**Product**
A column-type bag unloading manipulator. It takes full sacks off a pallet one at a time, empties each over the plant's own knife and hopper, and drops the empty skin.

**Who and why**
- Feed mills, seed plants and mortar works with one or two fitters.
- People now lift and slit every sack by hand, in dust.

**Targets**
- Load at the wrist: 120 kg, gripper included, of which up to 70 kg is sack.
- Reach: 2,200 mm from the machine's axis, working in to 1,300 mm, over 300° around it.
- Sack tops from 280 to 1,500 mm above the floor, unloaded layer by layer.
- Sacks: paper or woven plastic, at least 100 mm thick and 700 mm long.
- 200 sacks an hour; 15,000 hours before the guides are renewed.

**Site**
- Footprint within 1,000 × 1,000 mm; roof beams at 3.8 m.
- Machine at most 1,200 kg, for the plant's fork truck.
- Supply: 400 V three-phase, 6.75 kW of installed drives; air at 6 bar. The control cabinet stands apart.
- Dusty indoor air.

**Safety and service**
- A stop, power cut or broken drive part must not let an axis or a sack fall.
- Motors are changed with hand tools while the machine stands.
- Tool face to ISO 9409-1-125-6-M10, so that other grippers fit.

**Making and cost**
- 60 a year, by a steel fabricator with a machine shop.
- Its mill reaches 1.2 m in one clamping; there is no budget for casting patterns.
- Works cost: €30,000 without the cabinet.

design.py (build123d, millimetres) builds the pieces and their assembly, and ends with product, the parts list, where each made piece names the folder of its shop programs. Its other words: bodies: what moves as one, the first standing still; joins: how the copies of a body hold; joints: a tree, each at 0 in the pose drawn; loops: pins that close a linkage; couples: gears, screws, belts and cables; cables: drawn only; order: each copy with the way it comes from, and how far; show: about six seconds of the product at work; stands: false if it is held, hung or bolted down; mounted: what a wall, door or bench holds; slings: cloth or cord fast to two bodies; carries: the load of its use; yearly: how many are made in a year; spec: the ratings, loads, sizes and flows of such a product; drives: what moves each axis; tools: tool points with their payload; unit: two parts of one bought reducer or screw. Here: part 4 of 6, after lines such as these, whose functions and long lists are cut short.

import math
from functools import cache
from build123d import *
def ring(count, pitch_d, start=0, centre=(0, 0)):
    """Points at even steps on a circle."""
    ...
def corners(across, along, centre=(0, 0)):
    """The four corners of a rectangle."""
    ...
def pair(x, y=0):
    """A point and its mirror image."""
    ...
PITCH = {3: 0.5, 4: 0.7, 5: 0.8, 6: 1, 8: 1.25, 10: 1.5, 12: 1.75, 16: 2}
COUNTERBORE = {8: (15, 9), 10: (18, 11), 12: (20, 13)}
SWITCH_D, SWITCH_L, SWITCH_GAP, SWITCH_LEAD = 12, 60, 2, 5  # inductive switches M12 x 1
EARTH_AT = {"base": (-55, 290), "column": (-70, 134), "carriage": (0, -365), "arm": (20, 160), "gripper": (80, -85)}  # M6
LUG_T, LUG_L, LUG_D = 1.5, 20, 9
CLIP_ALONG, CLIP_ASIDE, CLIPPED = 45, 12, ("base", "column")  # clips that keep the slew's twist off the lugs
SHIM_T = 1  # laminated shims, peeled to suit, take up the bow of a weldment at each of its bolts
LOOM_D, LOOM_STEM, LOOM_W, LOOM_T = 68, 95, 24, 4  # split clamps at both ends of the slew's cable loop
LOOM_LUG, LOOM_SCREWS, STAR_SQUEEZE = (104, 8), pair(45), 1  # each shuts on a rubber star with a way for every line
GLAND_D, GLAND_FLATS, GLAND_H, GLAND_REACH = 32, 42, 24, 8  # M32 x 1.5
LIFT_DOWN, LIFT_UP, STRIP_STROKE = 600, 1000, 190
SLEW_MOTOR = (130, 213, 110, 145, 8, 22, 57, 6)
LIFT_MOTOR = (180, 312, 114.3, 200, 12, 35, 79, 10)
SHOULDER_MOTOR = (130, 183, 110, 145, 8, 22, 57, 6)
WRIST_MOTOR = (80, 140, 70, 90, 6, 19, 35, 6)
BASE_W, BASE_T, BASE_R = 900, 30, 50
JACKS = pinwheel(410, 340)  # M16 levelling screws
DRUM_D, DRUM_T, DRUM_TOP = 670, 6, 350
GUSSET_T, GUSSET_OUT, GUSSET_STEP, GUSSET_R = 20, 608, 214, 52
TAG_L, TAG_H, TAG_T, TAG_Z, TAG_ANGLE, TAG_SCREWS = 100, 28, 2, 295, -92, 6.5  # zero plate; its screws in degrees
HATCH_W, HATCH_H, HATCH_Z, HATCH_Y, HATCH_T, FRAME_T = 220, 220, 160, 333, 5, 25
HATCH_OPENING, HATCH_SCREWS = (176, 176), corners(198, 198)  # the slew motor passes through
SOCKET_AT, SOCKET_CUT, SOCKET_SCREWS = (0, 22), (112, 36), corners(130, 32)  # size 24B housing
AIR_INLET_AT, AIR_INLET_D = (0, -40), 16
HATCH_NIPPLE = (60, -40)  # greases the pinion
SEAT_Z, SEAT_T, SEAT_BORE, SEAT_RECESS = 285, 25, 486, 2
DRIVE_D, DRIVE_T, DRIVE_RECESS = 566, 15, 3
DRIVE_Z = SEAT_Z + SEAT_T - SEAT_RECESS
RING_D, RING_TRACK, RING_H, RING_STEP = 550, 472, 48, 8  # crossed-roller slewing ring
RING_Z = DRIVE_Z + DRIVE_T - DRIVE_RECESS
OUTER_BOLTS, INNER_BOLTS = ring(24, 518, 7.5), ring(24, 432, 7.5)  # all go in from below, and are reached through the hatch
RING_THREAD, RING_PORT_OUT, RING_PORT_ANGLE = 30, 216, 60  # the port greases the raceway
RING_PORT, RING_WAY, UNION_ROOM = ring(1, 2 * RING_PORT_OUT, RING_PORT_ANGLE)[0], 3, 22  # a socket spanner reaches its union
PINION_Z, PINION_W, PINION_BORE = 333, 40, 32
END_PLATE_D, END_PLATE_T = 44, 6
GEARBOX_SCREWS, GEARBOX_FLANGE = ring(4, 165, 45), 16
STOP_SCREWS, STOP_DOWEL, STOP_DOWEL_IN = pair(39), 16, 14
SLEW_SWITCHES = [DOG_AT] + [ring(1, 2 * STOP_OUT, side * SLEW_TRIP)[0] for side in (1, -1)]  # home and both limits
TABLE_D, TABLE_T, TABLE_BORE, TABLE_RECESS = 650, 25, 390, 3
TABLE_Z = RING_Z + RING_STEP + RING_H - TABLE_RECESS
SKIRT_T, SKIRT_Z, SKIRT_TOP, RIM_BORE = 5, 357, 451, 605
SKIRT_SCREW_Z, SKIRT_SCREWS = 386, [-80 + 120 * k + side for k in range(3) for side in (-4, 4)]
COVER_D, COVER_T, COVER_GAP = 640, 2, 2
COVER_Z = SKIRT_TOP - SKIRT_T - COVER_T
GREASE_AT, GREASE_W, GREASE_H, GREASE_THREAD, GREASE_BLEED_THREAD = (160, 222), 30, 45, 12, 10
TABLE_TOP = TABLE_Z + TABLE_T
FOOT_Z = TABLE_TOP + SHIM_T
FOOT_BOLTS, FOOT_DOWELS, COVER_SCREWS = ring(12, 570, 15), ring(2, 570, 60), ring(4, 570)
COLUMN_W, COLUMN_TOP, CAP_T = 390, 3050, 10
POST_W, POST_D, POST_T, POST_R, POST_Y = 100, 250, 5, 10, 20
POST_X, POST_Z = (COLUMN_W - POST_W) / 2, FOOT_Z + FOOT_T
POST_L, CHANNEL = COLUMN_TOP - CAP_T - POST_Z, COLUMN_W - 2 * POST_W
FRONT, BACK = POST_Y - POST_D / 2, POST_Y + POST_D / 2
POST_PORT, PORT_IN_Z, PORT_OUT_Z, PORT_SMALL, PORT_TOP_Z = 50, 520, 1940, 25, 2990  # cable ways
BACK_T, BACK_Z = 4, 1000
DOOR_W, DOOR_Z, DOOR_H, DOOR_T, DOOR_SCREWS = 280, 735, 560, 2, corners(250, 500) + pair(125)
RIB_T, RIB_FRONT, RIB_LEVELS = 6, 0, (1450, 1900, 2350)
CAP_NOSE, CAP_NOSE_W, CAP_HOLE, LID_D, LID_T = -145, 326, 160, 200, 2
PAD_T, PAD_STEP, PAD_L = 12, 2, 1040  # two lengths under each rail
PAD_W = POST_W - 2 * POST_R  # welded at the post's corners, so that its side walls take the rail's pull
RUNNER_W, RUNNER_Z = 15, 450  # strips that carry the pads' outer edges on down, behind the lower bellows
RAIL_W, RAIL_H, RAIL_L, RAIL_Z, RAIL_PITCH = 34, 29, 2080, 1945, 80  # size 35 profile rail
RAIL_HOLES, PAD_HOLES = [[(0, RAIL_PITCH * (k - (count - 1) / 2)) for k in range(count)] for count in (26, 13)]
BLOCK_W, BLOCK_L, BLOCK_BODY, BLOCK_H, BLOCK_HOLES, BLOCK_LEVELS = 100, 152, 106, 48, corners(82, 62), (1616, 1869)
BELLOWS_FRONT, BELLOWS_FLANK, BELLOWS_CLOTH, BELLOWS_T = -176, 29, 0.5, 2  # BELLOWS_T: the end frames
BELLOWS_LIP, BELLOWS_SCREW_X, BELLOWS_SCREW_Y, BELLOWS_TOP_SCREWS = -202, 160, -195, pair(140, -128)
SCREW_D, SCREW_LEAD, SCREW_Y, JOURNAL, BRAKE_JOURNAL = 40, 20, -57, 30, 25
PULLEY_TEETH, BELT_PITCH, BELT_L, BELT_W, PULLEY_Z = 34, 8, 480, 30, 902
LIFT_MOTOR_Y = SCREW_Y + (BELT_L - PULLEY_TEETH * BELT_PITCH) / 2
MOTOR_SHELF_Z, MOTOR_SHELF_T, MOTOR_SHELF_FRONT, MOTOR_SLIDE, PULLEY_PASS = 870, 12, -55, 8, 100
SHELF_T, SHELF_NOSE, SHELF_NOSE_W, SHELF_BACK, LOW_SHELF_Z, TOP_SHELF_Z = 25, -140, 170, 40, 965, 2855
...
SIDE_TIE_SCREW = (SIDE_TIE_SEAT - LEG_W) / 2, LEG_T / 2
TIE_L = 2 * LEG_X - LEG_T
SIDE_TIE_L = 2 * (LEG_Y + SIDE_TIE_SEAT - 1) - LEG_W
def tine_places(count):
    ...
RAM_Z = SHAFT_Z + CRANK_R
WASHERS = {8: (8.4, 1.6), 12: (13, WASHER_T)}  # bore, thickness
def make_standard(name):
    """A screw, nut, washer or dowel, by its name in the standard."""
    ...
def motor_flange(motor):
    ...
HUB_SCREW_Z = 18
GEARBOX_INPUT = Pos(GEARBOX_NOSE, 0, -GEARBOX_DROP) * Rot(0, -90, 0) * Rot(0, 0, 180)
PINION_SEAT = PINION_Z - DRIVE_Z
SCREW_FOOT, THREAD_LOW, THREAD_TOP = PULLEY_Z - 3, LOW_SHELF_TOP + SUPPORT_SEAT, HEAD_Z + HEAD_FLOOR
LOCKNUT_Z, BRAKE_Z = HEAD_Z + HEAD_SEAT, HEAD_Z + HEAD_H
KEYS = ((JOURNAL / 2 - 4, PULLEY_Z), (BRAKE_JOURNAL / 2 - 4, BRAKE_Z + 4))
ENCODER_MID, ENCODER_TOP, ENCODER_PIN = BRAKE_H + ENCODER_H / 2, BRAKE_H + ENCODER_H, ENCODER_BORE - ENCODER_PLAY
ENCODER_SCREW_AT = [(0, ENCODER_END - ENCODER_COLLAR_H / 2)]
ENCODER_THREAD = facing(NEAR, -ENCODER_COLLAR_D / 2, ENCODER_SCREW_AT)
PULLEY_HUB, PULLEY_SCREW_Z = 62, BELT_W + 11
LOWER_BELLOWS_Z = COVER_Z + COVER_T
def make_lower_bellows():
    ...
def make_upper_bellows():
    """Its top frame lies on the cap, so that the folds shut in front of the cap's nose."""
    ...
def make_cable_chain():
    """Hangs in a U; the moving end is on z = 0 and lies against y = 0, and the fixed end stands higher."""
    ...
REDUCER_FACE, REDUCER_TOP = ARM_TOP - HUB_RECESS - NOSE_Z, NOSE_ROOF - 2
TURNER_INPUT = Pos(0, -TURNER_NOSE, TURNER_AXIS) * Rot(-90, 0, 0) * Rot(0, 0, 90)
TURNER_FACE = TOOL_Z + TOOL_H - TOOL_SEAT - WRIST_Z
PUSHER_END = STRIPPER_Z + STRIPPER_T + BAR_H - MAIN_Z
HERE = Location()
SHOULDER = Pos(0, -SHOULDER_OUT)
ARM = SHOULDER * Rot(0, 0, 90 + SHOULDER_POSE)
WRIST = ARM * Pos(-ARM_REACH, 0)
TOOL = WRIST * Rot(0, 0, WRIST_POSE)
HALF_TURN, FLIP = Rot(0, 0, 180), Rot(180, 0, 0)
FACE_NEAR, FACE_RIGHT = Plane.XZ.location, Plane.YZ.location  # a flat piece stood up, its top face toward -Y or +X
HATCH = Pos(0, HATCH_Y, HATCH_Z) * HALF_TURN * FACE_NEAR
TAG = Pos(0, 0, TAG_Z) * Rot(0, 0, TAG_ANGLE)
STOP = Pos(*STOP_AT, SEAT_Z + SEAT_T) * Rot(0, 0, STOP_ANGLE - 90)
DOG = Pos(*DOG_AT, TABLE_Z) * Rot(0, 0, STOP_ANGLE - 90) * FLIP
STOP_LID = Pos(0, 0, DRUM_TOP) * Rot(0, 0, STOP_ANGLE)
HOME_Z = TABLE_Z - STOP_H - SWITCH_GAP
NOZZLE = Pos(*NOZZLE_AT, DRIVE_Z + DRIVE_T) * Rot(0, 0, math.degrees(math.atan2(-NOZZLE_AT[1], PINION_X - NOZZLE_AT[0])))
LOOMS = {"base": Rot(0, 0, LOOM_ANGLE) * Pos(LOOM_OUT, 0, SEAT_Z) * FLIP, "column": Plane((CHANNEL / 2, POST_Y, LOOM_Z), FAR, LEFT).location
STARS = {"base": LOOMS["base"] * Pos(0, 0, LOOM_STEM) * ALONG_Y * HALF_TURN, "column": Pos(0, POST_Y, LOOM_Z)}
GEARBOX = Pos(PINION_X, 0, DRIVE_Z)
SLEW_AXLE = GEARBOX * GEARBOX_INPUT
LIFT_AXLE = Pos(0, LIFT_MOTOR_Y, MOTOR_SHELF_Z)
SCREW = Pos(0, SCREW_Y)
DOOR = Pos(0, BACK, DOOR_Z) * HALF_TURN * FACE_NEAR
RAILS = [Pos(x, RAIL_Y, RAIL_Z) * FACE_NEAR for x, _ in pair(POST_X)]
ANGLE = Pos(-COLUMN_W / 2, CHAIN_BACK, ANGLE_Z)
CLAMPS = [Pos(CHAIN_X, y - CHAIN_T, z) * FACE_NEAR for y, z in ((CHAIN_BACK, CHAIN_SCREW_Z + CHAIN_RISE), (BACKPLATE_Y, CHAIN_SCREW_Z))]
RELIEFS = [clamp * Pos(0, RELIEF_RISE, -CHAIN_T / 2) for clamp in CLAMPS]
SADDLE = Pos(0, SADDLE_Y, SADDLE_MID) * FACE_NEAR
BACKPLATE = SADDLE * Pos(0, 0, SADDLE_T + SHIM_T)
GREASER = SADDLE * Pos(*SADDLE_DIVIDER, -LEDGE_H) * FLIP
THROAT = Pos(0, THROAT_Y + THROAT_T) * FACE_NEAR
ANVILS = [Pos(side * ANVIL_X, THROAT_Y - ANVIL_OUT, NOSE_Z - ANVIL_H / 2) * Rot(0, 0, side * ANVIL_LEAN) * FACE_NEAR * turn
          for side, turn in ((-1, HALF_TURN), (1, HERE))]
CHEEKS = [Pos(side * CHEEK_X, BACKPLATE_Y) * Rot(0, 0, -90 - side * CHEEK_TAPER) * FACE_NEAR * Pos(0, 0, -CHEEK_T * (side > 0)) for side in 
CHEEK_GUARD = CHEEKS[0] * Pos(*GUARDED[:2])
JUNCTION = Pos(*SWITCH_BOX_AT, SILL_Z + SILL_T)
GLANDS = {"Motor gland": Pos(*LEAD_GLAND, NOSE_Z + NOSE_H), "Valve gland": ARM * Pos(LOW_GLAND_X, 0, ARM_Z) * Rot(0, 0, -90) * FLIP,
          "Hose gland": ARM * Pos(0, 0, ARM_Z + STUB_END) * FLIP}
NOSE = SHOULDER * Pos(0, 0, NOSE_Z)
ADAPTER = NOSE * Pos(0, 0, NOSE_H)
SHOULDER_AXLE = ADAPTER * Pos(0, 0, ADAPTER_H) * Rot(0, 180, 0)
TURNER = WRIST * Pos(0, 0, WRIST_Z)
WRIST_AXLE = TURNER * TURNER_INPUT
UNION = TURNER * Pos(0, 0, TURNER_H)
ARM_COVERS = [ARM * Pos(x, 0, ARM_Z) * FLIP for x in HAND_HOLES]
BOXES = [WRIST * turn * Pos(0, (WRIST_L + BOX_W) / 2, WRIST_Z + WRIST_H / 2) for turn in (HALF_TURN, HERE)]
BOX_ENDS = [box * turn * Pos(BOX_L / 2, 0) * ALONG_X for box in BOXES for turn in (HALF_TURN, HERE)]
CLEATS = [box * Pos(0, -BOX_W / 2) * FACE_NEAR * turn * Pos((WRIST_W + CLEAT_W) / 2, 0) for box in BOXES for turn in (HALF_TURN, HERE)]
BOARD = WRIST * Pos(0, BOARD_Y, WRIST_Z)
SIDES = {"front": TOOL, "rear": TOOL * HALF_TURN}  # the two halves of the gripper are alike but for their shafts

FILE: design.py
LEG_PLACES = [side * HALF_TURN * Pos(x - LEG_T / 2, LEG_Y, MAIN_Z) * FACE_RIGHT for side in SIDES.values() for x, _ in pair(LEG_X)]
HANGER_PLACES = [TOOL * Pos(x - HANGER_T / 2, y, RAM_Z) * FACE_RIGHT for x, y in HANGERS]
VALVE_STAND = TOOL * Pos(VALVE_X, UPRIGHT_Y, MAIN_TOP)
SENSOR_STAND = TOOL * Pos(SENSOR_X, UPRIGHT_Y, MAIN_TOP)
UPRIGHT = Pos(0, UPRIGHT_T / 2) * FACE_NEAR
RELEASER = TOOL * Pos(*RELEASE_AT, MAIN_TOP)
SENSOR_LINK = SENSOR_STAND * Pos(0, -UPRIGHT_T / 2 - WASHER_T - 8, SENSOR_PIN_Z)
LOW_END, TOP_END, TRIP_FACE = YOKE_Z - LIFT_DOWN, YOKE_Z + YOKE_H + LIFT_UP, SADDLE_Y + YOKE_BAR + SWITCH_GAP
BRACKETS = [Plane((x, TRIP_Y, z), along, across).location for x, z, along, across in (
    (-TRIP_X, LOW_SHELF_TOP, DOWN, LEFT), (TRIP_X, LOW_SHELF_TOP, DOWN, LEFT), (-TRIP_X, TOP_SHELF_Z, UP, RIGHT))]
TRIPS = [(-TRIP_X, LOW_END - TRIP_LIMIT), (TRIP_X, LOW_END + TRIP_HOME), (-TRIP_X, TOP_END + TRIP_LIMIT)]
WRIST_WALLS = [WRIST * Pos(x, 0, WRIST_Z) * FACE_RIGHT for x in (-WRIST_W / 2, WRIST_W / 2 - WRIST_WALL)]
GRIP = WRIST * Pos(0, GRIP_Y, WRIST_Z + WRIST_H)
EARTHS = {body: frame * Pos(*EARTH_AT[body], z) * turn for body, frame, z, turn in (
    ("base", HERE, SEAT_Z, Rot(0, 0, -90) * FLIP), ("column", HERE, POST_Z, HERE), ("carriage", HERE, SILL_Z + SILL_T, Rot(0, 0, 90)),
    ("arm", WRIST, WRIST_Z + WRIST_H, FLIP), ("gripper", TOOL, MAIN_TOP, HERE))}


def on(frame, places):
    return [frame * p for p in places]


def at_height(z, frame=HERE):
    return [frame * Pos(0, 0, z)]


def motor_screws(axle, motor):
    return on(axle, facing(DOWN, -motor_flange(motor), ring(4, motor[3], 45)))


def hub_screw(axle, motor):
    return on(axle, facing(LEFT, -motor[5] / 2 - 6, [(0, HUB_SCREW_Z)]))


def earth(body):
    clips = [EARTHS[body] * Pos(CLIP_ALONG, 0)] if body in CLIPPED else []
    return {"Earth lug": [EARTHS[body]], "Earth screw": at_height(LUG_T, EARTHS[body]),
            "Earth clip": clips, "Clip screw": [clip * Pos(0, CLIP_ASIDE, LUG_T) for clip in clips]}


def loom_clamp(body):
    cap = LOOMS[body] * Pos(0, 0, LOOM_STEM)
    return {"Loom clamp": [LOOMS[body]], "Cable star": [STARS[body]], "Loom cap": [cap], "Loom screw": on(cap, facing(UP, LOOM_LUG[1], LOOM_SCREWS))}


def chain_end(k):
    """What holds one end of the chain, and its lines there."""
    return {"Chain clamp": [CLAMPS[k]], "Chain screw": on(CLAMPS[k], facing(UP, CLAMP_T, CLAMP_SCREWS)),
            "Strain relief": [RELIEFS[k] * FLIP, RELIEFS[k]], "Relief screw": on(RELIEFS[k], facing(UP, CHAIN_T / 2, CLAMP_SCREWS))}


def tine_row(side, count):
    """The shaft of one side with all that turns with it."""
    shaft = SIDES[side] * Pos(0, -SHAFT_Y, SHAFT_Z)
    tines = [(x, 0) for x in tine_places(count)]
    return {
        f"{side.title()} shaft": [shaft if side == "front" else shaft * HALF_TURN],
        "Tine": on(shaft, facing(UP, 0, tines)),
        "Tine nut": on(shaft, facing(UP, SHAFT_FLAT, tines)),
        "Crank": [shaft * Pos(-CRANK_X - CRANK_T / 2, 0) * FACE_RIGHT],
        "Cross pin": on(shaft, facing(FAR, -CRANK_HUB / 2, [(-CRANK_X, 0)])),
        "Crank pin": on(shaft, facing(RIGHT, -CRANK_X - 15, [(0, CRANK_R)])),
        "Pin screw": on(shaft, facing(NEAR, -CRANK_EYE / 2, [(-CRANK_X, CRANK_R)])),
        "Shaft washer": on(shaft, facing(LEFT, -SHAFT_L / 2) + facing(RIGHT, SHAFT_L / 2)),
        "Shaft screw": on(shaft, facing(LEFT, -SHAFT_L / 2 - 3) + facing(RIGHT, SHAFT_L / 2 + 3)),
    }


LAYOUT = {
    "base": {
        "Base plate": [HERE],
        "Drum": at_height(BASE_T),
        "Gusset": [Rot(0, 0, 45 + 90 * k) * Pos(0, GUSSET_T / 2) * FACE_NEAR for k in range(4)],
        "Hook": [hook * Pos(0, 0, BASE_T) for hook in HOOKS],
        "Seat ring": at_height(SEAT_Z),
        "Hatch frame": at_height(-FRAME_T, HATCH),
        "Hatch": [HATCH],
        "Hatch screw": on(HATCH, facing(UP, HATCH_T, HATCH_SCREWS)),
        "Base socket": [HATCH * Pos(*SOCKET_AT, HATCH_T)],
        "Socket screw": on(HATCH, facing(UP, HATCH_T + 4, moved(SOCKET_SCREWS, *SOCKET_AT))),
        "Air inlet": [HATCH * Pos(*AIR_INLET_AT, HATCH_T)],
        "Air inlet nut": [HATCH * Pos(*AIR_INLET_AT) * FLIP],
        "Grease nipple": [HATCH * Pos(*HATCH_NIPPLE, HATCH_T)],
        "Zero plate": [TAG],
        "Zero plate screw": on(TAG, radial(DRUM_D + 2 * TAG_T, 0, TAG_SCREW_ANGLES)),
        "Long levelling screw": facing(UP, 150, JACKS[:1]),
        "Levelling screw": facing(UP, 70, JACKS[1:]),
        "Levelling nut": facing(UP, BASE_T, JACKS),
        "Drive plate": at_height(DRIVE_Z),
        "Slew grommet": facing(DOWN, DRIVE_Z + DRIVE_T),
        "Slew gearbox": [GEARBOX],
        "Gearbox screw": on(GEARBOX, facing(DOWN, -GEARBOX_FLANGE, GEARBOX_SCREWS)),
        "Grease nozzle": [NOZZLE],
        "Slew motor": [SLEW_AXLE],
        "Slew motor screw": motor_screws(SLEW_AXLE, SLEW_MOTOR),
        "Slewing ring": at_height(RING_Z),
        "Ring bolt": facing(DOWN, SEAT_Z, OUTER_BOLTS),
        "Stop block": [STOP],
        "Stop screw": on(STOP, facing(DOWN, -SEAT_T, STOP_SCREWS)),
        "Stop dowel": on(STOP, facing(DOWN, STOP_DOWEL_IN)),
        "Buffer": on(STOP, STOP_FACES),
        "Stop cover": [STOP_LID],
        "Stop cover screw": on(STOP_LID, STOP_COVER_HOLES),
        "Switch": facing(UP, HOME_Z, SLEW_SWITCHES),
        "Switch nut": facing(DOWN, SEAT_Z, SLEW_SWITCHES),
        **loom_clamp("base"),
        **earth("base"),
    },
    "slew rotor": {"Slew rotor": [SLEW_AXLE], "Slew input": [SLEW_AXLE], "Hub screw": hub_screw(SLEW_AXLE, SLEW_MOTOR)},
    "pinion": {
        "Gearbox shaft": [GEARBOX],
        "Pinion": at_height(PINION_SEAT, GEARBOX),
        "End plate": at_height(PINION_SEAT + PINION_W, GEARBOX),
        "Pinion screw": at_height(PINION_SEAT + PINION_W + END_PLATE_T, GEARBOX),
    },
    "column": {
        "Geared ring": at_height(RING_Z),
        "Turntable": at_height(TABLE_Z),
        "Turntable bolt": facing(DOWN, RING_Z + RING_STEP + COUNTERBORE[12][1], INNER_BOLTS),
        "Dog": [DOG],
        "Dog screw": on(DOG, facing(DOWN, COUNTERBORE[10][1] - TABLE_T, STOP_SCREWS)),
        "Stop dowel": on(DOG, facing(DOWN, STOP_DOWEL_IN)),
        "Foot shim": facing(UP, TABLE_TOP, FOOT_BOLTS),
        "Foot": at_height(FOOT_Z),
        "Foot bolt": facing(UP, POST_Z, FOOT_BOLTS),
        "Foot dowel": facing(UP, POST_Z - 40, FOOT_DOWELS),
        "Left post": [Pos(-POST_X, POST_Y, POST_Z)],
        "Right post": [Pos(POST_X, POST_Y, POST_Z)],
        "Rail pad": [Pos(x, FRONT, RAIL_Z + z) * FACE_NEAR * (HALF_TURN if x < 0 else HERE) for x, z in corners(2 * POST_X, PAD_L)],
        "Runner": [Pos(x, FRONT, RUNNER_Z) * FACE_NEAR for x, _ in pair(POST_X + (PAD_W - RUNNER_W) / 2)],
        "Port grommet": facing(LEFT, -CHANNEL / 2, [(POST_Y, PORT_IN_Z)]) + facing(RIGHT, -COLUMN_W / 2, [(POST_Y, PORT_OUT_Z)]),
        "Top grommet": facing(LEFT, -CHANNEL / 2, [(POST_Y, PORT_TOP_Z)]),
        **loom_clamp("column"),
        "Back plate": [Pos(0, BACK_PLATE_Y, BACK_Z) * FACE_NEAR],
        "Column rib": [Pos(0, 0, z) for z in RIB_LEVELS],
        "Motor shelf": at_height(MOTOR_SHELF_Z),
        "Low shelf": at_height(LOW_SHELF_Z),
        "Top shelf": at_height(TOP_SHELF_Z),
        "Cap": at_height(COLUMN_TOP - CAP_T),
        "Lid": at_height(COLUMN_TOP, SCREW),
        "Lid screw": on(SCREW, facing(UP, COLUMN_TOP + LID_T, LID_SCREWS)),
        "Door": [DOOR],
        "Door screw": on(DOOR, facing(UP, DOOR_T, DOOR_SCREWS)),
        "Cover spacer": facing(UP, POST_Z, COVER_SCREWS),
        "Cover": at_height(COVER_Z),
        "Cover screw": facing(UP, COVER_Z + COVER_T, COVER_SCREWS),
        "Clinch nut": facing(DOWN, COVER_Z, BELLOWS_SCREWS),
        "Grease block": [Pos(*GREASE_AT, COVER_Z + COVER_T)],
        "Grease nipple": [Pos(*GREASE_AT, COVER_Z + COVER_T + GREASE_H)],
        "Bleed screw": [Pos(*GREASE_AT, COVER_Z + COVER_T) * GREASE_BLEED],
        "Grease union": facing(DOWN, COVER_Z, [GREASE_AT]) + facing(UP, TABLE_Z + TABLE_RECESS, [RING_PORT]),
        "Skirt": at_height(SKIRT_Z),
        "Rim": at_height(SKIRT_TOP - SKIRT_T),
        "Skirt screw": radial(TABLE_D + 2 * SKIRT_T, SKIRT_SCREW_Z, SKIRT_SCREWS),
        "Rail": RAILS,
        "Rail screw": [p for rail in RAILS for p in on(rail, facing(UP, RAIL_H - 12, RAIL_HOLES))],
        "Lift motor": [LIFT_AXLE],
        "Lift motor bolt": motor_screws(LIFT_AXLE, LIFT_MOTOR),
        "Lift motor washer": facing(UP, MOTOR_SHELF_Z + MOTOR_SHELF_T, LIFT_MOTOR_SCREWS),
        "Lift motor nut": facing(UP, MOTOR_SHELF_Z + MOTOR_SHELF_T + WASHER_T, LIFT_MOTOR_SCREWS),
        "Belt": [Pos(0, (SCREW_Y + LIFT_MOTOR_Y) / 2, PULLEY_Z)],
        "Foot bearing": at_height(LOW_SHELF_TOP, SCREW),
        "Bearing washer": on(SCREW, facing(UP, LOW_SHELF_TOP + SUPPORT_FLOOR, SUPPORT_SCREWS) + facing(DOWN, TOP_SHELF_Z, HEAD_SCREWS)),
        "Support screw": on(SCREW, facing(UP, LOW_SHELF_TOP + SUPPORT_FLOOR + WASHERS[8][1], SUPPORT_SCREWS)),
        "Head shim": on(SCREW, facing(UP, HEAD_Z - SHIM_T, HEAD_SCREWS)),
        "Bearing head": at_height(HEAD_Z, SCREW),
        "Head screw": on(SCREW, facing(DOWN, TOP_SHELF_Z - WASHERS[8][1], HEAD_SCREWS)),
        "Thrust bearing": [SCREW * Pos(0, 0, THREAD_TOP + k * SCREW_BEARING[2]) for k in range(2)],
        "Retainer": at_height(LOCKNUT_Z, SCREW),
        "Retainer screw": on(SCREW, facing(UP, LOCKNUT_Z + RETAINER_T, RETAINER_SCREWS)),
        "Brake": at_height(BRAKE_Z, SCREW),
        "Brake screw": on(SCREW, facing(UP, BRAKE_Z + BRAKE_H, BRAKE_SCREWS)),
        "Lift buffer": facing(UP, LOW_SHELF_TOP, [SHELF_BUFFER]) + facing(DOWN, TOP_SHELF_Z, [SHELF_BUFFER]),
        "Switch bracket": BRACKETS,
        "Bracket screw": [p for bracket in BRACKETS for p in on(bracket, facing(LEFT, -TRIP_T, [(y, z) for z, y in TRIP_SCREWS]))],
        "Switch": facing(NEAR, TRIP_FACE, TRIPS),
        "Switch nut": facing(FAR, TRIP_Y, TRIPS) + facing(NEAR, TRIP_Y - TRIP_T, TRIPS),
        **earth("column"),
        "Chain angle": [ANGLE],
        "Angle screw": on(ANGLE, facing(LEFT, -ANGLE_T, ANGLE_SCREWS)),
        "Cable chain": [Pos(CHAIN_X, BACKPLATE_Y, CHAIN_TOP)],
        **chain_end(0),
        "Lower bellows": at_height(LOWER_BELLOWS_Z),
        "Upper bellows": at_height(SADDLE_TOP),
        "Bellows screw": facing(UP, LOWER_BELLOWS_Z + BELLOWS_T, BELLOWS_SCREWS),
        "Bellows top screw": facing(UP, COLUMN_TOP + BELLOWS_T, BELLOWS_TOP_SCREWS),
    },
    "lift rotor": {
        "Lift rotor": [LIFT_AXLE],
        "Motor pulley": [Pos(0, LIFT_MOTOR_Y, PULLEY_Z)],
        "Pulley screw": facing(FAR, LIFT_MOTOR_Y + LIFT_MOTOR[5] / 2 + 12, [(0, PULLEY_Z + PULLEY_SCREW_Z)]),
    },
    "lift screw": {
        "Ball screw": [SCREW],
        "Screw key": [SCREW * Pos(x, 0, z) for x, z in KEYS],
        "Screw pulley": at_height(PULLEY_Z, SCREW),
        "End plate": on(SCREW, facing(DOWN, SCREW_FOOT)),
        "End screw": on(SCREW, facing(DOWN, SCREW_FOOT - END_PLATE_T)),
        "Pulley screw": facing(NEAR, SCREW_Y - JOURNAL / 2 - 12, [(0, PULLEY_Z + PULLEY_SCREW_Z)]),
        "Foot bearing race": at_height(THREAD_LOW - SCREW_BEARING[2], SCREW),
        "Thrust bearing race": [SCREW * Pos(0, 0, THREAD_TOP + k * SCREW_BEARING[2]) for k in range(2)],
        "Locknut": at_height(LOCKNUT_Z, SCREW),
        "Brake disc": at_height(BRAKE_Z, SCREW),
        "Encoder hub": at_height(BRAKE_Z, SCREW),
        "Encoder screw": on(SCREW * Pos(0, 0, BRAKE_Z), facing(NEAR, -ENCODER_PIN / 2 - ENCODER_SCREW[1], ENCODER_SCREW_AT)),
    },
    "carriage": {
        "Guide block": [rail * Pos(0, z - RAIL_Z) for z in BLOCK_LEVELS for rail in RAILS],
        "Saddle": [SADDLE],
        "Block screw": on(SADDLE, facing(UP, SADDLE_T - COUNTERBORE[10][1], SADDLE_BLOCK_SCREWS)),
        "Edge screw": on(SADDLE, EDGE_SCREWS),
        "Nut yoke": at_height(YOKE_Z, SCREW),
        "Yoke screw": on(SADDLE, facing(UP, SADDLE_T - COUNTERBORE[10][1], SADDLE_YOKE_SCREWS)),
        "Yoke dowel": on(SADDLE, facing(UP, -YOKE_DOWEL_IN, SADDLE_YOKE_DOWELS)),
        "Ball nut": [SCREW * Pos(0, 0, YOKE_Z) * FLIP],
        "Nut screw": on(SCREW, facing(DOWN, YOKE_Z - NUT_FLANGE_T, NUT_SCREWS)),
        "Grease divider": [GREASER],
        "Divider screw": on(GREASER, facing(UP, DIVIDER[2], DIVIDER_SCREWS)),
        "Carriage shim": on(SADDLE, facing(UP, SADDLE_T, CARRIAGE_SCREWS)),
        "Carriage plate": [BACKPLATE],
        "Carriage bolt": on(BACKPLATE, facing(UP, BACKPLATE_T, CARRIAGE_SCREWS)),

        "Carriage dowel": on(BACKPLATE, facing(UP, BACKPLATE_T - 30, CARRIAGE_DOWELS)),
        "Cheek": CHEEKS,
        "Throat": [THROAT],
        "Carriage top": at_height(SADDLE_TOP - CHEEK_T),
        "Lower deck": at_height(NOSE_Z),
        "Deck": at_height(NOSE_Z + NOSE_H - CHEEK_T),
        "Sill": at_height(SILL_Z),
        "Nose": [NOSE],
        "Buffer pad": ANVILS,
        "Buffer": ANVILS,
        "Shoulder reducer": [NOSE],
        "Reducer screw": on(NOSE, facing(DOWN, NOSE_SEAT - REDUCER_FLANGE_T, REDUCER_SCREWS)),
        "Motor adapter": [ADAPTER],
        "Case seal": at_height(CASE_SEAL_Z, NOSE),
        "Adapter seal": at_height(SEAL_Z, ADAPTER),
        "Motor seal": at_height(MOTOR_SEAL_Z + SEAL_CORD / 2, ADAPTER),
        "Adapter screw": on(ADAPTER, facing(UP, ADAPTER_T, ADAPTER_SCREWS)),
        "Grease nipple": on(ADAPTER, ADAPTER_PORTS[:1]),
        "Vent plug": on(ADAPTER, ADAPTER_PORTS[1:]),
        "Shoulder motor": [SHOULDER_AXLE],
        "Shoulder motor screw": motor_screws(SHOULDER_AXLE, SHOULDER_MOTOR),
        "Conduit socket": [Pos(0, CONDUIT_Y, NOSE_Z + NOSE_H)],
        "Conduit screw": facing(UP, NOSE_Z + NOSE_H + 5, moved(CONDUIT_SCREWS, 0, CONDUIT_Y)),
        "Motor gland": [GLANDS["Motor gland"]],
        "Jaw": at_height(JAW_Z),
        "Jaw bolt": facing(DOWN, JAW_Z, SILL_SCREWS),
        "Jaw dowel": facing(UP, JAW_Z, SILL_DOWELS),
        "Jaw bearing": at_height(JAW_Z + JAW_T - JAW_BEARING[2], SHOULDER),
        "Switch": facing(UP, ARM_Z - STUB_T - SWITCH_GAP, [JAW_SWITCH_AT]) + facing(DOWN, ARM_TOP + SWITCH_GAP, SHOULDER_LIMITS),
        "Switch nut": facing(DOWN, JAW_Z, [JAW_SWITCH_AT]) + facing(DOWN, NOSE_Z, SHOULDER_LIMITS),
        "Switch gland": facing(DOWN, JAW_Z, [JAW_GLAND]),
        "Switch box": [JUNCTION],
        "Switch box screw": on(JUNCTION, facing(UP, SWITCH_BOX[2], SWITCH_BOX_SCREWS)),
        **earth("carriage"),
        **chain_end(1),
        "Cheek guard": [CHEEK_GUARD],
        "Throat guard": [THROAT * Pos(0, THROAT_PORT_Z)],
        "Bellows screw": facing(DOWN, SADDLE_Z - BELLOWS_T, BELLOWS_SCREWS) + facing(UP, SADDLE_TOP + BELLOWS_T, BELLOWS_SCREWS),
    },
    "shoulder rotor": {"Shoulder rotor": [SHOULDER_AXLE], "Shoulder input": [SHOULDER_AXLE], "Hub screw": hub_screw(SHOULDER_AXLE, SHOULDER_MOTOR)},
    "arm": {
        "Shoulder output": at_height(NOSE_Z, ARM),
        "Drain plug": on(NOSE, facing(DOWN, REDUCER_FACE + DRAIN_THREAD - 10)),
        "Root hub": at_height(ARM_TOP - HUB_T, ARM),
        "Root bolt": on(ARM, facing(DOWN, ARM_TOP - HUB_T, OUTPUT_SCREWS)),
        "Root collar": at_height(ARM_Z, ARM),
        "Arm wall": [ARM * Pos(-ARM_L / 2, 0, ARM_Z) * turn for turn in (HERE, HALF_TURN)],
        "Top skin": at_height(ARM_TOP - ARM_T, ARM),
        "Bottom skin": at_height(ARM_Z, ARM),
        "Arm cover": ARM_COVERS,
        "Arm cover screw": [p for cover in ARM_COVERS for p in on(cover, facing(UP, HAND_COVER_T, HAND_SCREWS))],
        "Eye boss": [ARM * Pos(EYE_X, 0, ARM_Z + ARM_T)],
        "Arm rib": [ARM * Pos(x, 0, ARM_Z + ARM_H / 2) * FACE_RIGHT for x in ARM_RIBS],
        "Stop rib": [ARM * Pos(STOP_RIB_X - STOP_RIB_T / 2, 0, ARM_Z + ARM_H / 2) * FACE_RIGHT],
        "Tip boss": [ARM * Pos(-ARM_L, 0, ARM_Z - BOSS_H)],
        "Stub": at_height(ARM_Z, ARM),
        "Stub screw": on(ARM, facing(DOWN, ARM_Z - STUB_T, STUB_SCREWS)),
        "Jaw bearing race": at_height(JAW_Z + JAW_T - JAW_BEARING[2], SHOULDER),
        "Standpipe": [ARM * Pos(PIPE_X, 0, ARM_TOP) * Rot(0, 0, 20)],
        "Pipe collar": [ARM * Pos(PIPE_X, 0, ARM_TOP)],
        "Standpipe screw": on(ARM * Pos(PIPE_X, 0, ARM_TOP), radial(PIPE_D, PIPE_H - PIPE_SCREW, (20, 200))),
        "Tip pipe": [ARM * Pos(TIP_PIPE_X, 0, ARM_TOP)],
        "Tip pipe screw": on(ARM * Pos(TIP_PIPE_X, 0, ARM_TOP), radial(TIP_PIPE_D, TIP_PIPE_H - PIPE_SCREW, (0, 180))),
        "Pipe flange": [ARM * Pos(TIP_PIPE_X, 0, ARM_TOP)],
        "Pipe flange screw": on(ARM, facing(UP, ARM_TOP + PIPE_FLANGE_T, moved(PIPE_FLANGE_SCREWS, TIP_PIPE_X))),
        "Gland": on(ARM, facing(UP, ARM_TOP, [(TOP_GLAND_X, 0)])),
        "Valve gland": [GLANDS["Valve gland"]],
        "Hose gland": [GLANDS["Hose gland"]],
        "Sensor gland": on(ARM, facing(DOWN, ARM_Z, [(SENSOR_GLAND_X, 0)])),
        "Cable eye": [ARM * Pos(EYE_X, 0, ARM_Z) * FLIP],
        "Neck": [WRIST * Pos(NECK_X, 0, ARM_Z - BOSS_H - NECK_H)],
        "Wrist roof": at_height(WRIST_Z + WRIST_H, WRIST),
        "Wrist bolt": on(WRIST, facing(DOWN, WRIST_Z + WRIST_H, moved(BOSS_SCREWS, NECK_X))),
        "Wrist wall": WRIST_WALLS,
        "Port plug": [WRIST_WALLS[0] * Pos(*port) for port in WRIST_PORTS],
        "Motor entry": [WRIST_WALLS[1] * Pos(*WRIST_PORTS[0])],
        "Signal entry": [WRIST_WALLS[1] * Pos(*WRIST_PORTS[1])],
        "Hose clamp": [GRIP],
        "Clamp screw": on(GRIP, facing(DOWN, -GRIP_H)),
        "Cleat": CLEATS,
        "Wrist box": BOXES,
        "Box screw": [p for cleat in CLEATS for p in on(cleat, facing(UP, CLEAT_T, CLEAT_SCREWS))],
        "Box nut": [p for cleat in CLEATS for p in on(cleat, facing(DOWN, -BOX_T, CLEAT_SCREWS))],
        "Box top screw": [p for box in BOXES for p in on(box, facing(UP, WRIST_H / 2, [BOX_TOP_SCREW]))],
        "Box cap": BOX_ENDS[:3],
        "Hose cap": BOX_ENDS[3:],
        "Box plug": [p for box in BOXES for p in on(box, facing(UP, -WRIST_H / 2, BOX_PLUGS))],
        "Wrist floor": at_height(WRIST_Z - FLOOR_T, WRIST),
        "Floor screw": on(WRIST, facing(DOWN, WRIST_Z - FLOOR_T, FLOOR_SCREWS)),
        "Wrist reducer": [TURNER],
        "Wrist reducer screw": on(WRIST, facing(DOWN, WRIST_Z - FLOOR_T, TURNER_SCREWS)),
        "Rotary joint": [UNION],
        "Stay screw": on(UNION, facing(UP, 6, [UNION_STAY])),
        "Wrist motor": [WRIST_AXLE],
        "Wrist motor screw": motor_screws(WRIST_AXLE, WRIST_MOTOR),
        "Switch": on(WRIST, facing(DOWN, TOOL_Z + FLAG_H + SWITCH_GAP, [WRIST_SWITCH])),
        "Switch nut": on(WRIST, facing(DOWN, WRIST_Z - FLOOR_T, [WRIST_SWITCH])),
        **earth("arm"),
        "Board spacer": on(BOARD, facing(UP, 0, BOARD_SCREWS)),
        "Wrist board": at_height(BOARD_LIFT, BOARD),
        "Board screw": on(BOARD, facing(UP, BOARD_LIFT + BOARD_T, BOARD_SCREWS)),
    },
    "wrist rotor": {"Wrist rotor": [WRIST_AXLE], "Wrist input": [WRIST_AXLE], "Hub screw": hub_screw(WRIST_AXLE, WRIST_MOTOR)},
    "gripper": {
        "Wrist output": at_height(WRIST_Z, TOOL),
        "Rotary joint rotor": at_height(WRIST_Z + TURNER_H, TOOL),
        "Tool flange": at_height(TOOL_Z, TOOL),
        "Flange screw": on(TOOL, facing(DOWN, TOOL_Z + COUNTERBORE[8][1], TURNER_OUT_SCREWS)),
        "Tool dowel": on(TOOL, facing(UP, TOOL_Z - 12, [TOOL_DOWEL])),
        "Top plate": at_height(TOP_Z, TOOL),
        "Home pin": on(TOOL, facing(UP, TOOL_Z + FLAG_H - 40, [FLAG_AT])),
        "Tool screw": on(TOOL, facing(DOWN, TOP_Z, TOOL_SCREWS)),
        "Pillar": on(TOOL, facing(UP, MAIN_TOP + PILLAR_FLOOR, PILLARS)),
        "Pillar foot": on(TOOL, facing(UP, MAIN_TOP, PILLARS)),
        "Pillar screw": on(TOOL, facing(UP, TOOL_Z, PILLARS) + facing(DOWN, MAIN_Z, PILLARS)),
        "Trunk": [TOOL * Pos(0, 0, MAIN_TOP) * Rot(0, 0, TRUNK_TURN)],
        "Trunk grommet": on(TOOL, radial(TRUNK_D, MAIN_TOP + TRUNK_PORT_Z, [TRUNK_TURN])),
        "Trunk pin": on(TOOL, facing(UP, MAIN_TOP - 8, [TRUNK_PIN])),
        "Main plate": at_height(MAIN_Z, TOOL),
        "Leg": LEG_PLACES,
        "Leg screw": on(TOOL, facing(UP, MAIN_TOP, MAIN_LEG_SCREWS)),
        "Bush": [leg * Pos(SHAFT_Y - LEG_Y, SHAFT_Z - MAIN_Z) for leg in LEG_PLACES],
        "Tie rod": on(TOOL, facing(RIGHT, -TIE_L / 2, [(TIE_Y, TIE_Z)])),
        "Tie screw": [TOOL * facing(way, way[0] * MAIN_PLATE[0] / 2, [(TIE_Y, TIE_Z)])[0] for way in (LEFT, RIGHT)],
        "Side tie": on(TOOL, facing(FAR, -SIDE_TIE_L / 2, pair(LEG_X, SIDE_TIE_Z))),
        "Side tie screw": [leg * facing(NEAR, -LEG_L, [SIDE_TIE_SCREW])[0] for leg in LEG_PLACES],
        "Hanger": HANGER_PLACES,
        "Hanger bush": HANGER_PLACES,
        "Hanger screw": on(TOOL, facing(DOWN, MAIN_Z - HANGER_FOOT[1], MAIN_HANGER_SCREWS)),
        "Stripper cylinder": at_height(MAIN_Z, TOOL),
        "Cylinder screw": on(TOOL, facing(DOWN, MAIN_Z - 12, PUSHER_SCREWS)),
        "Linear bushing": on(TOOL, facing(UP, MAIN_TOP, GUIDES)),
        "Bushing screw": on(TOOL, facing(UP, MAIN_TOP + 6, MAIN_GUIDE_SCREWS)),
        "Valve post": [VALVE_STAND * UPRIGHT],
        "Sensor post": [SENSOR_STAND * UPRIGHT],
        "Post screw": on(TOOL, facing(DOWN, MAIN_Z, MAIN_UPRIGHT_SCREWS)),
        "Valve block": [VALVE_STAND * Pos(VALVE_POST[0] / 2, 0)],
        "Valve screw": on(VALVE_STAND, facing(RIGHT, VALVE_POST[0] / 2 + 50, [(0, z) for z in VALVE_SCREWS])),
        "Gauge": on(VALVE_STAND, facing(NEAR, -UPRIGHT_T / 2, [(0, GAUGE_Z)])),
        "Air release": [RELEASER],
        "Release screw": on(RELEASER, facing(UP, RELEASE[2], RELEASE_SCREWS)),
        "Rod end washer": on(SENSOR_STAND, facing(NEAR, -UPRIGHT_T / 2, [(0, SENSOR_PIN_Z)])),
        "Rod end": [SENSOR_LINK * Pos(0, 8) * FACE_NEAR],
        "Rod end screw": on(SENSOR_LINK, facing(NEAR, -8)),
        "Sensor rod": at_height(-30, SENSOR_LINK),
        "Sensor nut": on(SENSOR_LINK, facing(DOWN, -50) + facing(UP, -160)),
        "Bag sensor": at_height(-160, SENSOR_LINK),
        **earth("gripper"),
    },
    "front tines": tine_row("front", FRONT_TINES),
    "rear tines": tine_row("rear", REAR_TINES),
    **{f"{side} {body}": {piece: [frame * Pos(-CRANK_X, -TRUNNION_Y, RAM_Z)]}
       for side, frame in SIDES.items() for body, piece in (("barrel", "Tine cylinder"), ("piston", "Tine piston"))},
    "stripper": {
        "Stripper piston": at_height(MAIN_Z, TOOL),
        "Stripper": at_height(STRIPPER_Z, TOOL),
        "Stripper bar": at_height(STRIPPER_Z + STRIPPER_T, TOOL),
        "Bar screw": on(TOOL, facing(DOWN, STRIPPER_Z, BAR_SCREWS)),
        "Stripper screw": on(TOOL, facing(DOWN, STRIPPER_Z)),
        "Guide rod": on(TOOL, facing(UP, STRIPPER_Z + STRIPPER_T, GUIDES)),
        "Guide screw": on(TOOL, facing(DOWN, STRIPPER_Z, GUIDES)),
    },
}

STANDARD = {  # screws and plain nuts are set with medium threadlocker, but for the earth screws and the switches' nuts
    "Hatch screw": "ISO7380 M6x16", "Socket screw": "ISO4762 M4x10", "Air inlet nut": "ISO4035 M16x1.5",
    "Zero plate screw": "ISO7380 M5x6", "Long levelling screw": "ISO4017 M16x150", "Levelling screw": "ISO4026 M16x70",
    "Levelling nut": "ISO4032 M16", "Gearbox screw": "ISO4762 M10x30", "Slew motor screw": "ISO4762 M8x30",
    "Ring bolt": "ISO4762 M12x60", "Stop screw": "ISO4762 M10x35", "Hub screw": "ISO4026 M6x6", "Pinion screw": "ISO4762 M12x30",
    "Turntable bolt": "ISO4762 M12x55", "Dog screw": "ISO4762 M10x25", "Foot bolt": "ISO4762 M16x40", "Foot dowel": "ISO2338 12x40",
    "Lid screw": "ISO7380 M5x10", "Door screw": "ISO7380 M5x8", "Cover screw": "ISO7380 M6x12", "Skirt screw": "ISO7380 M8x16",
    "Rail screw": "ISO4762 M8x25", "Lift motor bolt": "ISO4762 M12x50", "Lift motor washer": "ISO7089 M12",
    "Lift motor nut": "ISO7040 M12", "Head screw": "ISO4762 M8x40", "Retainer screw": "ISO4762 M5x16", "Brake screw": "ISO4762 M6x65",
    "Angle screw": "ISO4762 M5x12", "Chain screw": "ISO4762 M6x55", "Bellows screw": "ISO7380 M4x8",
    "Bellows top screw": "ISO7380 M5x12", "Pulley screw": "ISO4026 M8x12", "Block screw": "ISO4762 M10x30",
    "Yoke screw": "ISO4762 M10x35", "Nut screw": "ISO4762 M8x30", "Carriage bolt": "ISO4762 M12x40", "Carriage dowel": "ISO2338 8x30",
    "Reducer screw": "ISO4762 M8x40", "Adapter screw": "ISO4762 M8x25", "Shoulder motor screw": "ISO4762 M8x30",
    "Conduit screw": "ISO4762 M5x12", "Jaw bolt": "ISO4762 M12x40", "Jaw dowel": "ISO2338 8x35", "Root bolt": "ISO4762 M10x45",
    "Stub screw": "ISO7380 M8x25", "Standpipe screw": "ISO7380 M8x10", "Tip pipe screw": "ISO7380 M6x12",
    "Pipe flange screw": "ISO4762 M5x10", "Wrist bolt": "ISO4762 M12x50", "Box screw": "ISO4762 M6x16", "Floor screw": "ISO4762 M6x25",
    "Wrist reducer screw": "ISO4762 M8x25", "Wrist motor screw": "ISO4762 M6x20", "Board screw": "ISO4762 M3x8",
    "Flange screw": "ISO4762 M8x40", "Tool dowel": "ISO2338 10x24", "Tool screw": "ISO4762 M10x40", "Pillar screw": "ISO4762 M10x45",
    "Leg screw": "ISO7380 M8x35", "Tie screw": "ISO4762 M8x40", "Hanger screw": "ISO4762 M6x25", "Cylinder screw": "ISO4762 M8x30",
    "Bushing screw": "ISO4762 M4x16", "Post screw": "ISO4762 M8x35", "Valve screw": "ISO4762 M5x60", "Rod end screw": "ISO4762 M12x35",
    "Sensor rod": "ROD M12x140", "Sensor nut": "ISO4032 M12", "Tine nut": "DIN1587 M12", "Pin screw": "ISO4026 M5x8",
    "Crank pin": "ISO2338 12x30", "Shaft screw": "ISO7380 M10x20", "Stripper screw": "ISO7380 M10x45", "Guide screw": "ISO7380 M8x20",
    "Bar screw": "ISO7380 M8x25", "Side tie screw": "ISO4026 M6x10", "Box nut": "ISO7040 M6", "Clamp screw": "ISO4762 M6x45",
    "Switch nut": "ISO4035 M12x1", "Bracket screw": "ISO4762 M6x12", "Clinch nut": "CLINCH M4", "Earth screw": "ISO4762 M6x10",
    "Rod end washer": "ISO7089 M12", "Clip screw": "ISO4762 M6x10", "Trunk pin": "ISO2338 4x16", "Stop dowel": "ISO2338 16x35",
    "Bearing washer": "ISO7089 M8", "Support screw": "ISO4762 M8x25", "End screw": "ISO4762 M12x30", "Yoke dowel": "ISO2338 10x30",
    "Divider screw": "ISO4762 M5x30", "Drain plug": "ISO4026 M10x10", "Arm cover screw": "ISO7380 M5x8", "Stay screw": "ISO4762 M6x16",
    "Home pin": "ISO2338 12x40", "Bleed screw": "ISO4762 M6x8", "Edge screw": "ISO7380 M5x8", "Stop cover screw": "ISO7380 M5x8",
    "Loom screw": "ISO4762 M6x16", "Relief screw": "ISO4762 M6x55", "Switch box screw": "ISO4762 M5x30", "Release screw": "ISO4762 M4x40",
    "Box top screw": "ISO7380 M4x6", "Encoder screw": "ISO4026 M4x6",
}


def at(piece):
    """The places of all copies of a piece."""
    return [place for pieces in LAYOUT.values() for place in pieces.get(piece, [])]


def standard(piece):
    return [place * make_standard(STANDARD[piece]) for place in at(piece)]


def named(*pieces, body=None):
    """The names of those pieces' copies, all or on one body."""
    names = []
    for piece in pieces:
        owners = [owner for owner, held in LAYOUT.items() for _ in held.get(piece, [])]
        names += [f"{piece}-{k + 1}" for k, owner in enumerate(owners) if body in (None, owner)]
    return names


# ---------------------------------------------------------------- pieces, joints, cables and order

YELLOW, GREY, WHITE, BLACK, BLUE = "#f5d62e paint", "#4b4f56 paint", "#eeeeee paint", "#1c1c1e paint", "#1565d8 plastic"
STEEL, ALUMINIUM, STAINLESS = "mild steel S235", "aluminium 6061-T6", "stainless steel 304"
MADE = {
    (STEEL, GREY): ("Base plate", "Drum", "Gusset", "Hook", "Seat ring", "Hatch frame", "Hatch", "Stop cover"),
    (STEEL, WHITE): ("Foot", "Left post", "Right post", "Rail pad", "Back plate", "Column rib", "Motor shelf", "Low shelf",
                     "Top shelf", "Cap", "Lid", "Door", "Cover", "Runner"),
    (STEEL, YELLOW): ("Zero plate", "Skirt", "Rim", "Grease block", "Carriage plate", "Cheek", "Throat", "Carriage top", "Deck", "Sill",
                      "Nose", "Jaw", "Root hub", "Root collar", "Arm wall", "Top skin", "Bottom skin", "Arm rib", "Tip boss", "Stub",
                      "Eye boss", "Standpipe", "Tip pipe", "Pipe flange", "Wrist roof", "Wrist wall", "Cleat", "Wrist box",
                      "Buffer pad", "Arm cover", "Lower deck", "Stop rib", "Pipe collar"),
    (STEEL, "blackened steel"): ("Drive plate", "End plate", "Turntable", "Stop block", "Dog", "Bearing head", "Retainer", "Chain angle"),
    (STEEL, "zinc steel"): ("Chain clamp", "Switch bracket"),
    ("case-hardening steel 16MnCr5", "steel"): ("Pinion",),
    ("hardened shaft steel", "steel"): ("Guide rod",),
    (ALUMINIUM, YELLOW): ("Saddle",),
    (ALUMINIUM, "black anodised"): ("Motor adapter", "Neck", "Wrist floor", "Tool flange"),
    (ALUMINIUM, "aluminium"): ("Nut yoke", "Top plate", "Pillar", "Trunk", "Main plate", "Leg", "Side tie", "Hanger", "Valve post",
                               "Sensor post", "Stripper bar", "Pillar foot"),
    (STAINLESS, "stainless steel"): ("Tie rod", "Tine", "Crank", "Stripper"),
    ("alloy steel 42CrMo4", "nickel"): ("Front shaft", "Rear shaft"),
    ("FR4", "green"): ("Wrist board",),
}


def threads(d, places, depth, male=False, pitch=None):
    """Threads of a bought part, each from its place inward."""
    return [{"male": male, "d": d, "pitch": pitch or PITCH[d], "from": tuple(p.position), "to": tuple((p * Pos(0, 0, -depth)).position)} for p in places]


def stud(d, length, pitch=None):
    return threads(d, [HERE], length, True, pitch)


def motor_threads(axle, motor, depth):
    return threads(motor[4], on(axle, facing(DOWN, 0, ring(4, motor[3], 45))), depth)


def hub_thread(motor, hub):
    return threads(6, facing(LEFT, -hub[0] / 2, [(0, HUB_SCREW_Z)]), (hub[0] - motor[5]) / 2)


def pulley_thread(bore, way):
    return threads(8, facing(way, way[1] * PULLEY_HUB / 2, [(0, PULLEY_SCREW_Z)]), (PULLEY_HUB - bore) / 2)


def unit(name, finish="steel", material="steel", **parts):
    """The pieces of one bought unit; each has its grams, or its grams and its threads."""
    parts = {piece.replace("_", " "): v if isinstance(v, tuple) else (v, []) for piece, v in parts.items()}
    return {piece: {"bought": name, "finish": finish, "material": material, **({"grams": grams} if grams else {}), **({"threads": cut} if cut else {})}
            for piece, (grams, cut) in parts.items()}


BOUGHT = {
    **unit("AC servo motor 130 frame 400 V 1.5 kW 10 N m 1500 rpm with thermal protector, absolute encoder", BLACK,
           Slew_motor=8600, Slew_rotor=2900),
    **unit("AC servo motor 180 frame 400 V 3 kW 19 N m 1500 rpm with thermal protector, absolute encoder and 24 V brake", BLACK,
           Lift_motor=14500, Lift_rotor=6000),
    **unit("AC servo motor 130 frame 400 V 1.5 kW 6 N m 2500 rpm with thermal protector, absolute encoder and shaft seal", BLACK,
           Shoulder_motor=5400, Shoulder_rotor=2000),
    **unit("AC servo motor 80 frame 400 V 0.75 kW 2.4 N m 3000 rpm with thermal protector, absolute encoder", BLACK,
           Wrist_motor=2100, Wrist_rotor=800),
    **unit("right-angle planetary gearbox size 142, 25:1, 600 N m, splined output on taper roller bearings for 20 kN",
           Slew_gearbox=(14000, motor_threads(GEARBOX_INPUT, SLEW_MOTOR, 20)),
           Gearbox_shaft=(4000, threads(12, facing(UP, PINION_SEAT + PINION_W - 2), 28)), Slew_input=(560, hub_thread(SLEW_MOTOR, SLEW_HUB))),
    **unit("crossed-roller slewing ring bearing 550, sealed, internal gear m4 z96, 45 kN m static",
           Slewing_ring=(0, threads(12, facing(DOWN, 0, OUTER_BOLTS), RING_THREAD)),
           Geared_ring=(0, threads(6, facing(UP, RING_STEP + RING_H, [RING_PORT]), GREASE_THREAD))),
    **unit("cycloidal reducer size 160N, 156:1, 1600 N m, main bearings for 4 kN m, with output seal, greased", "blackened steel",
           Shoulder_reducer=7500, Shoulder_output=(14000, threads(10, facing(DOWN, REDUCER_FACE, OUTPUT_SCREWS), 22)
                                                   + threads(10, facing(DOWN, REDUCER_FACE), DRAIN_THREAD)),
           Shoulder_input=(600, hub_thread(SHOULDER_MOTOR, SHOULDER_HUB))),
    **unit("hollow right-angle reducer size 160, 100:1, 220 N m, crossed-roller output", "blackened steel",
           Wrist_reducer=(3400, threads(8, facing(DOWN, 0, TURNER_SCREWS), 18) + motor_threads(TURNER_INPUT, WRIST_MOTOR, 16)
                          + threads(6, facing(UP, TURNER_H, [UNION_STAY]), 14)),
           Wrist_output=(4200, threads(8, facing(DOWN, TURNER_FACE, TURNER_OUT_SCREWS), 18)), Wrist_input=(250, hub_thread(WRIST_MOTOR, WRIST_HUB))),
    **unit("ball screw 40 x 20 with flange nut, ends machined", Ball_nut=0,
           Ball_screw=(0, threads(JOURNAL, facing(UP, LOCKNUT_Z + 16), 16, True, 1.5) + threads(12, facing(DOWN, SCREW_FOOT), 28))),
    **unit("rotary joint, one air passage and a slip ring of 16 ways with earth, 24 V 2 A", "aluminium", "aluminium", Rotary_joint=250, Rotary_joint_rotor=300),
    **unit("profile rail for rollers, size 35 x 2080, hardened and ground", Rail=0),
    **unit("linear guide block size 35, long, flanged, recirculating rollers, C 73 kN for 100 km",
           Guide_block=(2400, threads(10, facing(UP, BLOCK_H, BLOCK_HOLES), 20))),
    **unit("flanged support unit FF30 with sealed ball bearing 6206-2RS", Foot_bearing=0, Foot_bearing_race=0),
    **unit("angular contact ball bearing 7206-2RZ, sealed, matched pair", Thrust_bearing=0, Thrust_bearing_race=0),
    **unit("ball bearing 6010-2RS C3", Jaw_bearing=0, Jaw_bearing_race=0),
    **unit("precision locknut M30 x 1.5", Locknut=(0, threads(JOURNAL, facing(UP, 14), 14, pitch=1.5))),
    **unit("spring-applied brake size 12, 32 N m, 24 V 40 W, with hollow-shaft incremental encoder", "blackened steel", Brake=4800, Brake_disc=500,
           Encoder_hub=(0, threads(ENCODER_SCREW[0], ENCODER_THREAD, (ENCODER_COLLAR_D - ENCODER_BORE) / 2))),
    **unit("timing pulley 34-8M-30, bore 35", Motor_pulley=(0, pulley_thread(LIFT_MOTOR[5], FAR))),
    **unit("timing pulley 34-8M-30, bore 30", Screw_pulley=(0, pulley_thread(JOURNAL, NEAR))),
    **unit("toothed belt 480-8M-30", "black rubber", "rubber CR", Belt=0),
    **unit("parallel key DIN 6885 B 8 x 7 x 32", Screw_key=0),
    **unit("wrapped plain bush 16 x 18 x 12, PTFE-lined", "bronze", "bronze", Hanger_bush=0),
    **unit("wrapped plain bush 35 x 39 x 25, PTFE-lined", "bronze", "bronze", Bush=0),
    **unit("slotted spring pin ISO 8752 8 x 55", Cross_pin=0),
    **unit("ring lug M6 with toothed washer", "nickel", "copper", Earth_lug=0),
    **unit("cable clip for two 4 mm wires", "black plastic", "PA6", Earth_clip=0),
    **unit("twin hose and cable clamp 10 and 8", "black plastic", "PP", Hose_clamp=0),
    **unit("blind rubber grommet for hole 110 x 60", "black rubber", "rubber EPDM", Port_plug=0),
    **unit("rubber cable grommet for hole 110 x 60, one way", "black rubber", "rubber EPDM", Motor_entry=0),
    **unit("rubber cable grommet for hole 110 x 60, three ways", "black rubber", "rubber EPDM", Signal_entry=0),
    **unit("rubber grommet for hole 130", "black rubber", "rubber EPDM", Slew_grommet=0),
    **unit("rubber grommet for hole 50", "black rubber", "rubber EPDM", Port_grommet=0),
    **unit("rubber grommet for hole 25", "black rubber", "rubber EPDM", Top_grommet=0),
    **unit("ribbed push-in grommet for hole 40", "black plastic", "LDPE", Trunk_grommet=0),
    **unit("shaft end washer 45 x 3 for M10, stainless", "stainless steel", STAINLESS, Shaft_washer=0),
    **unit("hexagon spacer M6 x 25", Cover_spacer=(0, stud(6, 12) + threads(6, facing(UP, COVER_Z - POST_Z), 15))),
    **unit("hexagon spacer M3 x 10", "brass", "brass", Board_spacer=(0, stud(3, 6) + threads(3, facing(UP, BOARD_LIFT), 7.5))),
    **unit("inductive proximity switch M12 x 1, 24 V, range 4 mm on all metals", "nickel", "brass", Switch=(40, stud(SWITCH_D, SWITCH_L - 10, 1))),
    **unit("passive distributor box for three switches, 24 V", "black plastic", "PA6", Switch_box=90),
    **unit("emergency-stop crush damper 32 x 45, stroke 25, 700 J, with M8 stud", "#e8c82a plastic", "PA6", Buffer=(60, stud(8, 8))),
    **unit("emergency-stop crush damper 32 x 75, stroke 25, 500 J, with M8 stud", "#e8c82a plastic", "PA6", Lift_buffer=(80, stud(8, 8))),
    **unit("laminated shim washer for M16, 1 thick", "stainless steel", STAINLESS, Foot_shim=0),
    **unit("laminated shim washer for M12, 1 thick", "stainless steel", STAINLESS, Carriage_shim=0),
    **unit("laminated shim washer for M8, 1 thick", "stainless steel", STAINLESS, Head_shim=0),

    **unit("split pipe clamp 68, tapped half on a stem with M8 stud", "zinc steel",
           Loom_clamp=(0, stud(8, 8) + threads(6, facing(UP, LOOM_STEM, LOOM_SCREWS), LOOM_LUG[1]))),
    **unit("split pipe clamp 68, plain half", "zinc steel", Loom_cap=0),
    **unit("slit rubber cable star 69 x 24, sixteen ways", "black rubber", "rubber EPDM", Cable_star=0),
    **unit("half of a strain relief clamp for cable chain 110, rubber-lined, nine ways", "black plastic", "PP", Strain_relief=0),
    **unit("rubber edge guard for 8 mm plate, window 67 x 128", "black rubber", "rubber EPDM", Cheek_guard=0),
    **unit("rubber edge guard for 10 mm plate, window 140 x 64", "black rubber", "rubber EPDM", Throat_guard=0),
    **unit("folding bellows 390 x 60, coated fabric, 40 folds, 85 to 2160 long", "black fabric", "fabric", Lower_bellows=0),
    **unit("folding bellows 390 x 60, coated fabric, 34 folds, 70 to 1830 long", "black fabric", "fabric", Upper_bellows=0),
    **unit("cable chain 110 x 45, radius 125, 22 links", "black plastic", "PA6", Cable_chain=0),
    **unit("O-ring 195 x 3 NBR", "black rubber", "rubber NBR", Case_seal=0),
    **unit("O-ring 135 x 3 NBR", "black rubber", "rubber NBR", Adapter_seal=0),
    **unit("O-ring 117 x 3 NBR", "black rubber", "rubber NBR", Motor_seal=0),
    **unit("heavy-duty connector socket size 24B, modular, 400 V 40 A", "grey paint", "aluminium", Base_socket=0),
    **unit("bulkhead air coupling M16 x 1.5 for 10 mm hose", "nickel", "brass", Air_inlet=(0, stud(AIR_INLET_D, 14, 1.5))),
    **unit("grease nipple M6 with cap", "black plastic", "steel", Grease_nipple=(0, stud(6, 8))),
    **unit("grease line union M6", "brass", "brass", Grease_union=(0, stud(6, 10))),
    **unit("grease nozzle M8, angled", "brass", "brass", Grease_nozzle=(0, stud(8, DRIVE_T + 5))),
    **unit("progressive grease divider with nipple and five outlets", "zinc steel", Grease_divider=0),
    **unit("grease relief plug M6", "brass", "brass", Vent_plug=(0, stud(6, 8))),
    **unit("conduit gland M32 x 1.5", "nickel", "brass", Gland=(0, stud(GLAND_D, GLAND_REACH, 1.5))),
    **unit("cable gland M32 x 1.5, seal for 11 and 7", "nickel", "brass", Motor_gland=(0, stud(GLAND_D, GLAND_REACH, 1.5))),
    **unit("cable gland M32 x 1.5, seal for 10 and 4", "black plastic", "PA6", Valve_gland=(0, stud(GLAND_D, GLAND_REACH, 1.5))),
    **unit("cable gland M32 x 1.5, seal for 10", "black plastic", "PA6", Hose_gland=(0, stud(GLAND_D, GLAND_REACH, 1.5))),
    **unit("cable gland M16 x 1.5, seal for 8", "black plastic", "PA6", Sensor_gland=(0, stud(SENSOR_GLAND_D, GLAND_REACH, 1.5))),
    **unit("cable gland M16 x 1.5, seal for 5", "black plastic", "PA6", Switch_gland=(0, stud(SENSOR_GLAND_D, GLAND_REACH, 1.5))),
    **unit("flanged conduit fitting NW 48", "black plastic", "PA6", Conduit_socket=0),
    **unit("cable eye M8", YELLOW, Cable_eye=(0, stud(8, ARM_T + EYE_BOSS_T))),
    **unit("ribbed tube end cap 120 x 100", "black plastic", "LDPE", Box_cap=0),
    **unit("ribbed tube end cap 120 x 100 with hose gland", "black plastic", "LDPE", Hose_cap=0),
    **unit("snap-in hole plug 50", "black plastic", "LDPE", Box_plug=0),
    **unit("pneumatic cylinder 50 x 110, front trunnion, cushioned, with rod clevis and stroke transmitter 0 to 10 V", "aluminium", "aluminium",
           Tine_cylinder=990, Tine_piston=650),
    **unit("pneumatic cylinder 50 x 190, centre flange, with reed switches", "aluminium", "aluminium",
           Stripper_cylinder=1400, Stripper_piston=(750, threads(10, facing(DOWN, PUSHER_END), 20))),
    **unit("flanged linear ball bushing LMF16L", Linear_bushing=0),
    **unit("valve terminal with two 5/3 double solenoid valves 24 V 2 W, exhausting at rest, throttles, pilot check valves and eight sensor inputs",
           "#d9d4c4 paint", "aluminium", Valve_block=600),
    **unit("residual pressure release, push button, four inlets through shuttle valves, with gauge port and silencer", "aluminium", "aluminium",
           Air_release=160),
    **unit("pressure gauge 40 with switch, 0 to 1 MPa", "stainless steel", Gauge=(80, stud(10, UPRIGHT_T + 8, 1))),
    **unit("plain rod eye M12, female", Rod_end=(0, threads(12, facing(NEAR, -50, [(0, 8)]), 24))),
    **unit("photoelectric distance sensor 24 V", "#d8d8d8 plastic", "ABS", Bag_sensor=(90, threads(12, [HERE], 14))),
}

BRIGHT = ("Carriage bolt", "Long levelling screw", "Levelling screw", "Box screw", "Adapter screw", "Pillar screw", "Leg screw", "Tie screw",
          "Shaft screw", "Rod end screw", "Standpipe screw", "Hanger screw", "Valve screw", "Cover screw", "Lid screw", "Door screw",
          "Shoulder motor screw", "Jaw bolt", "Chain screw", "Bleed screw", "Edge screw", "Box top screw", "Release screw")

WELDS = {  # MAG fillet welds
    "Base plate": ("Drum", "Gusset", "Hook"), "Drum": ("Gusset", "Seat ring", "Hatch frame"), "Skirt": ("Rim",),
    **{post: ("Foot", "Back plate", "Column rib", "Motor shelf", "Low shelf", "Top shelf", "Cap") for post in ("Left post", "Right post")},
    "Back plate": ("Column rib",), "Cheek": ("Carriage plate", "Throat", "Carriage top", "Deck", "Lower deck", "Sill", "Nose"),
    "Nose": ("Deck", "Lower deck"), "Throat": ("Deck", "Lower deck", "Carriage top", "Sill", "Buffer pad"), "Lower deck": ("Buffer pad",),
    "Carriage plate": ("Carriage top",), "Arm wall": ("Top skin", "Bottom skin", "Arm rib", "Stop rib"),
    "Top skin": ("Root hub", "Standpipe", "Pipe collar"), "Bottom skin": ("Root collar", "Tip boss", "Eye boss", "Stop rib"),
    "Tip pipe": ("Pipe flange",), "Wrist roof": ("Wrist wall",),
}


def joined(how, *pairs):
    return [[a, b, how] for a, b in pairs]


def each(first, second):
    return zip(named(first), named(second))


def hinge(name, on_body, moves, frame, axis=UP, **more):
    return {"name": name, "type": "hinge", "on": on_body, "moves": moves, "at": tuple(frame.position), "axis": direction(frame, axis), **more}


def slide(name, on_body, moves, frame, axis, stroke):
    return {**hinge(name, on_body, moves, frame, axis, range=stroke), "type": "slide"}


def direction(frame, way):
    return tuple(round(v, 9) for v in (frame * Pos(*way)).position - frame.position)


def put(*pieces, way=UP, travel=80, frame=HERE, body=None, only=slice(None), **more):
    """A step of the order: those pieces, single copies or a @group come in from that way."""
    copies = [c for p in pieces for c in ([p] if p[0] == "@" or p[-1].isdigit() else named(p, body=body)[only])]
    return {"put": copies, "from": direction(frame, way), "travel": travel, **more}


def drive_in(*pieces, travel=70, body=None, only=slice(None), way=UP):
    """Steps for screws and the like, each along its own axis."""
    ways = {}
    for piece in pieces:
        for copy in named(piece, body=body)[only]:
            ways.setdefault((piece, direction(at(piece)[int(copy.rpartition("-")[2]) - 1], way)), []).append(copy)
    return [{"put": copies, "from": along, "travel": travel} for (_, along), copies in ways.items()]


def group(name, *steps):
    return {"group": name, "steps": list(steps)}


def first(*pieces):
    return {"put": put(*pieces)["put"]}


if __name__ == "__main__":
    assembly = Compound(children=[
        *[p * make_lower_bellows() for p in at("Lower bellows")],  # Lower bellows
        *[p * make_upper_bellows() for p in at("Upper bellows")],  # Upper bellows
        *[p * make_cable_chain() for p in at("Cable chain")],  # Cable chain
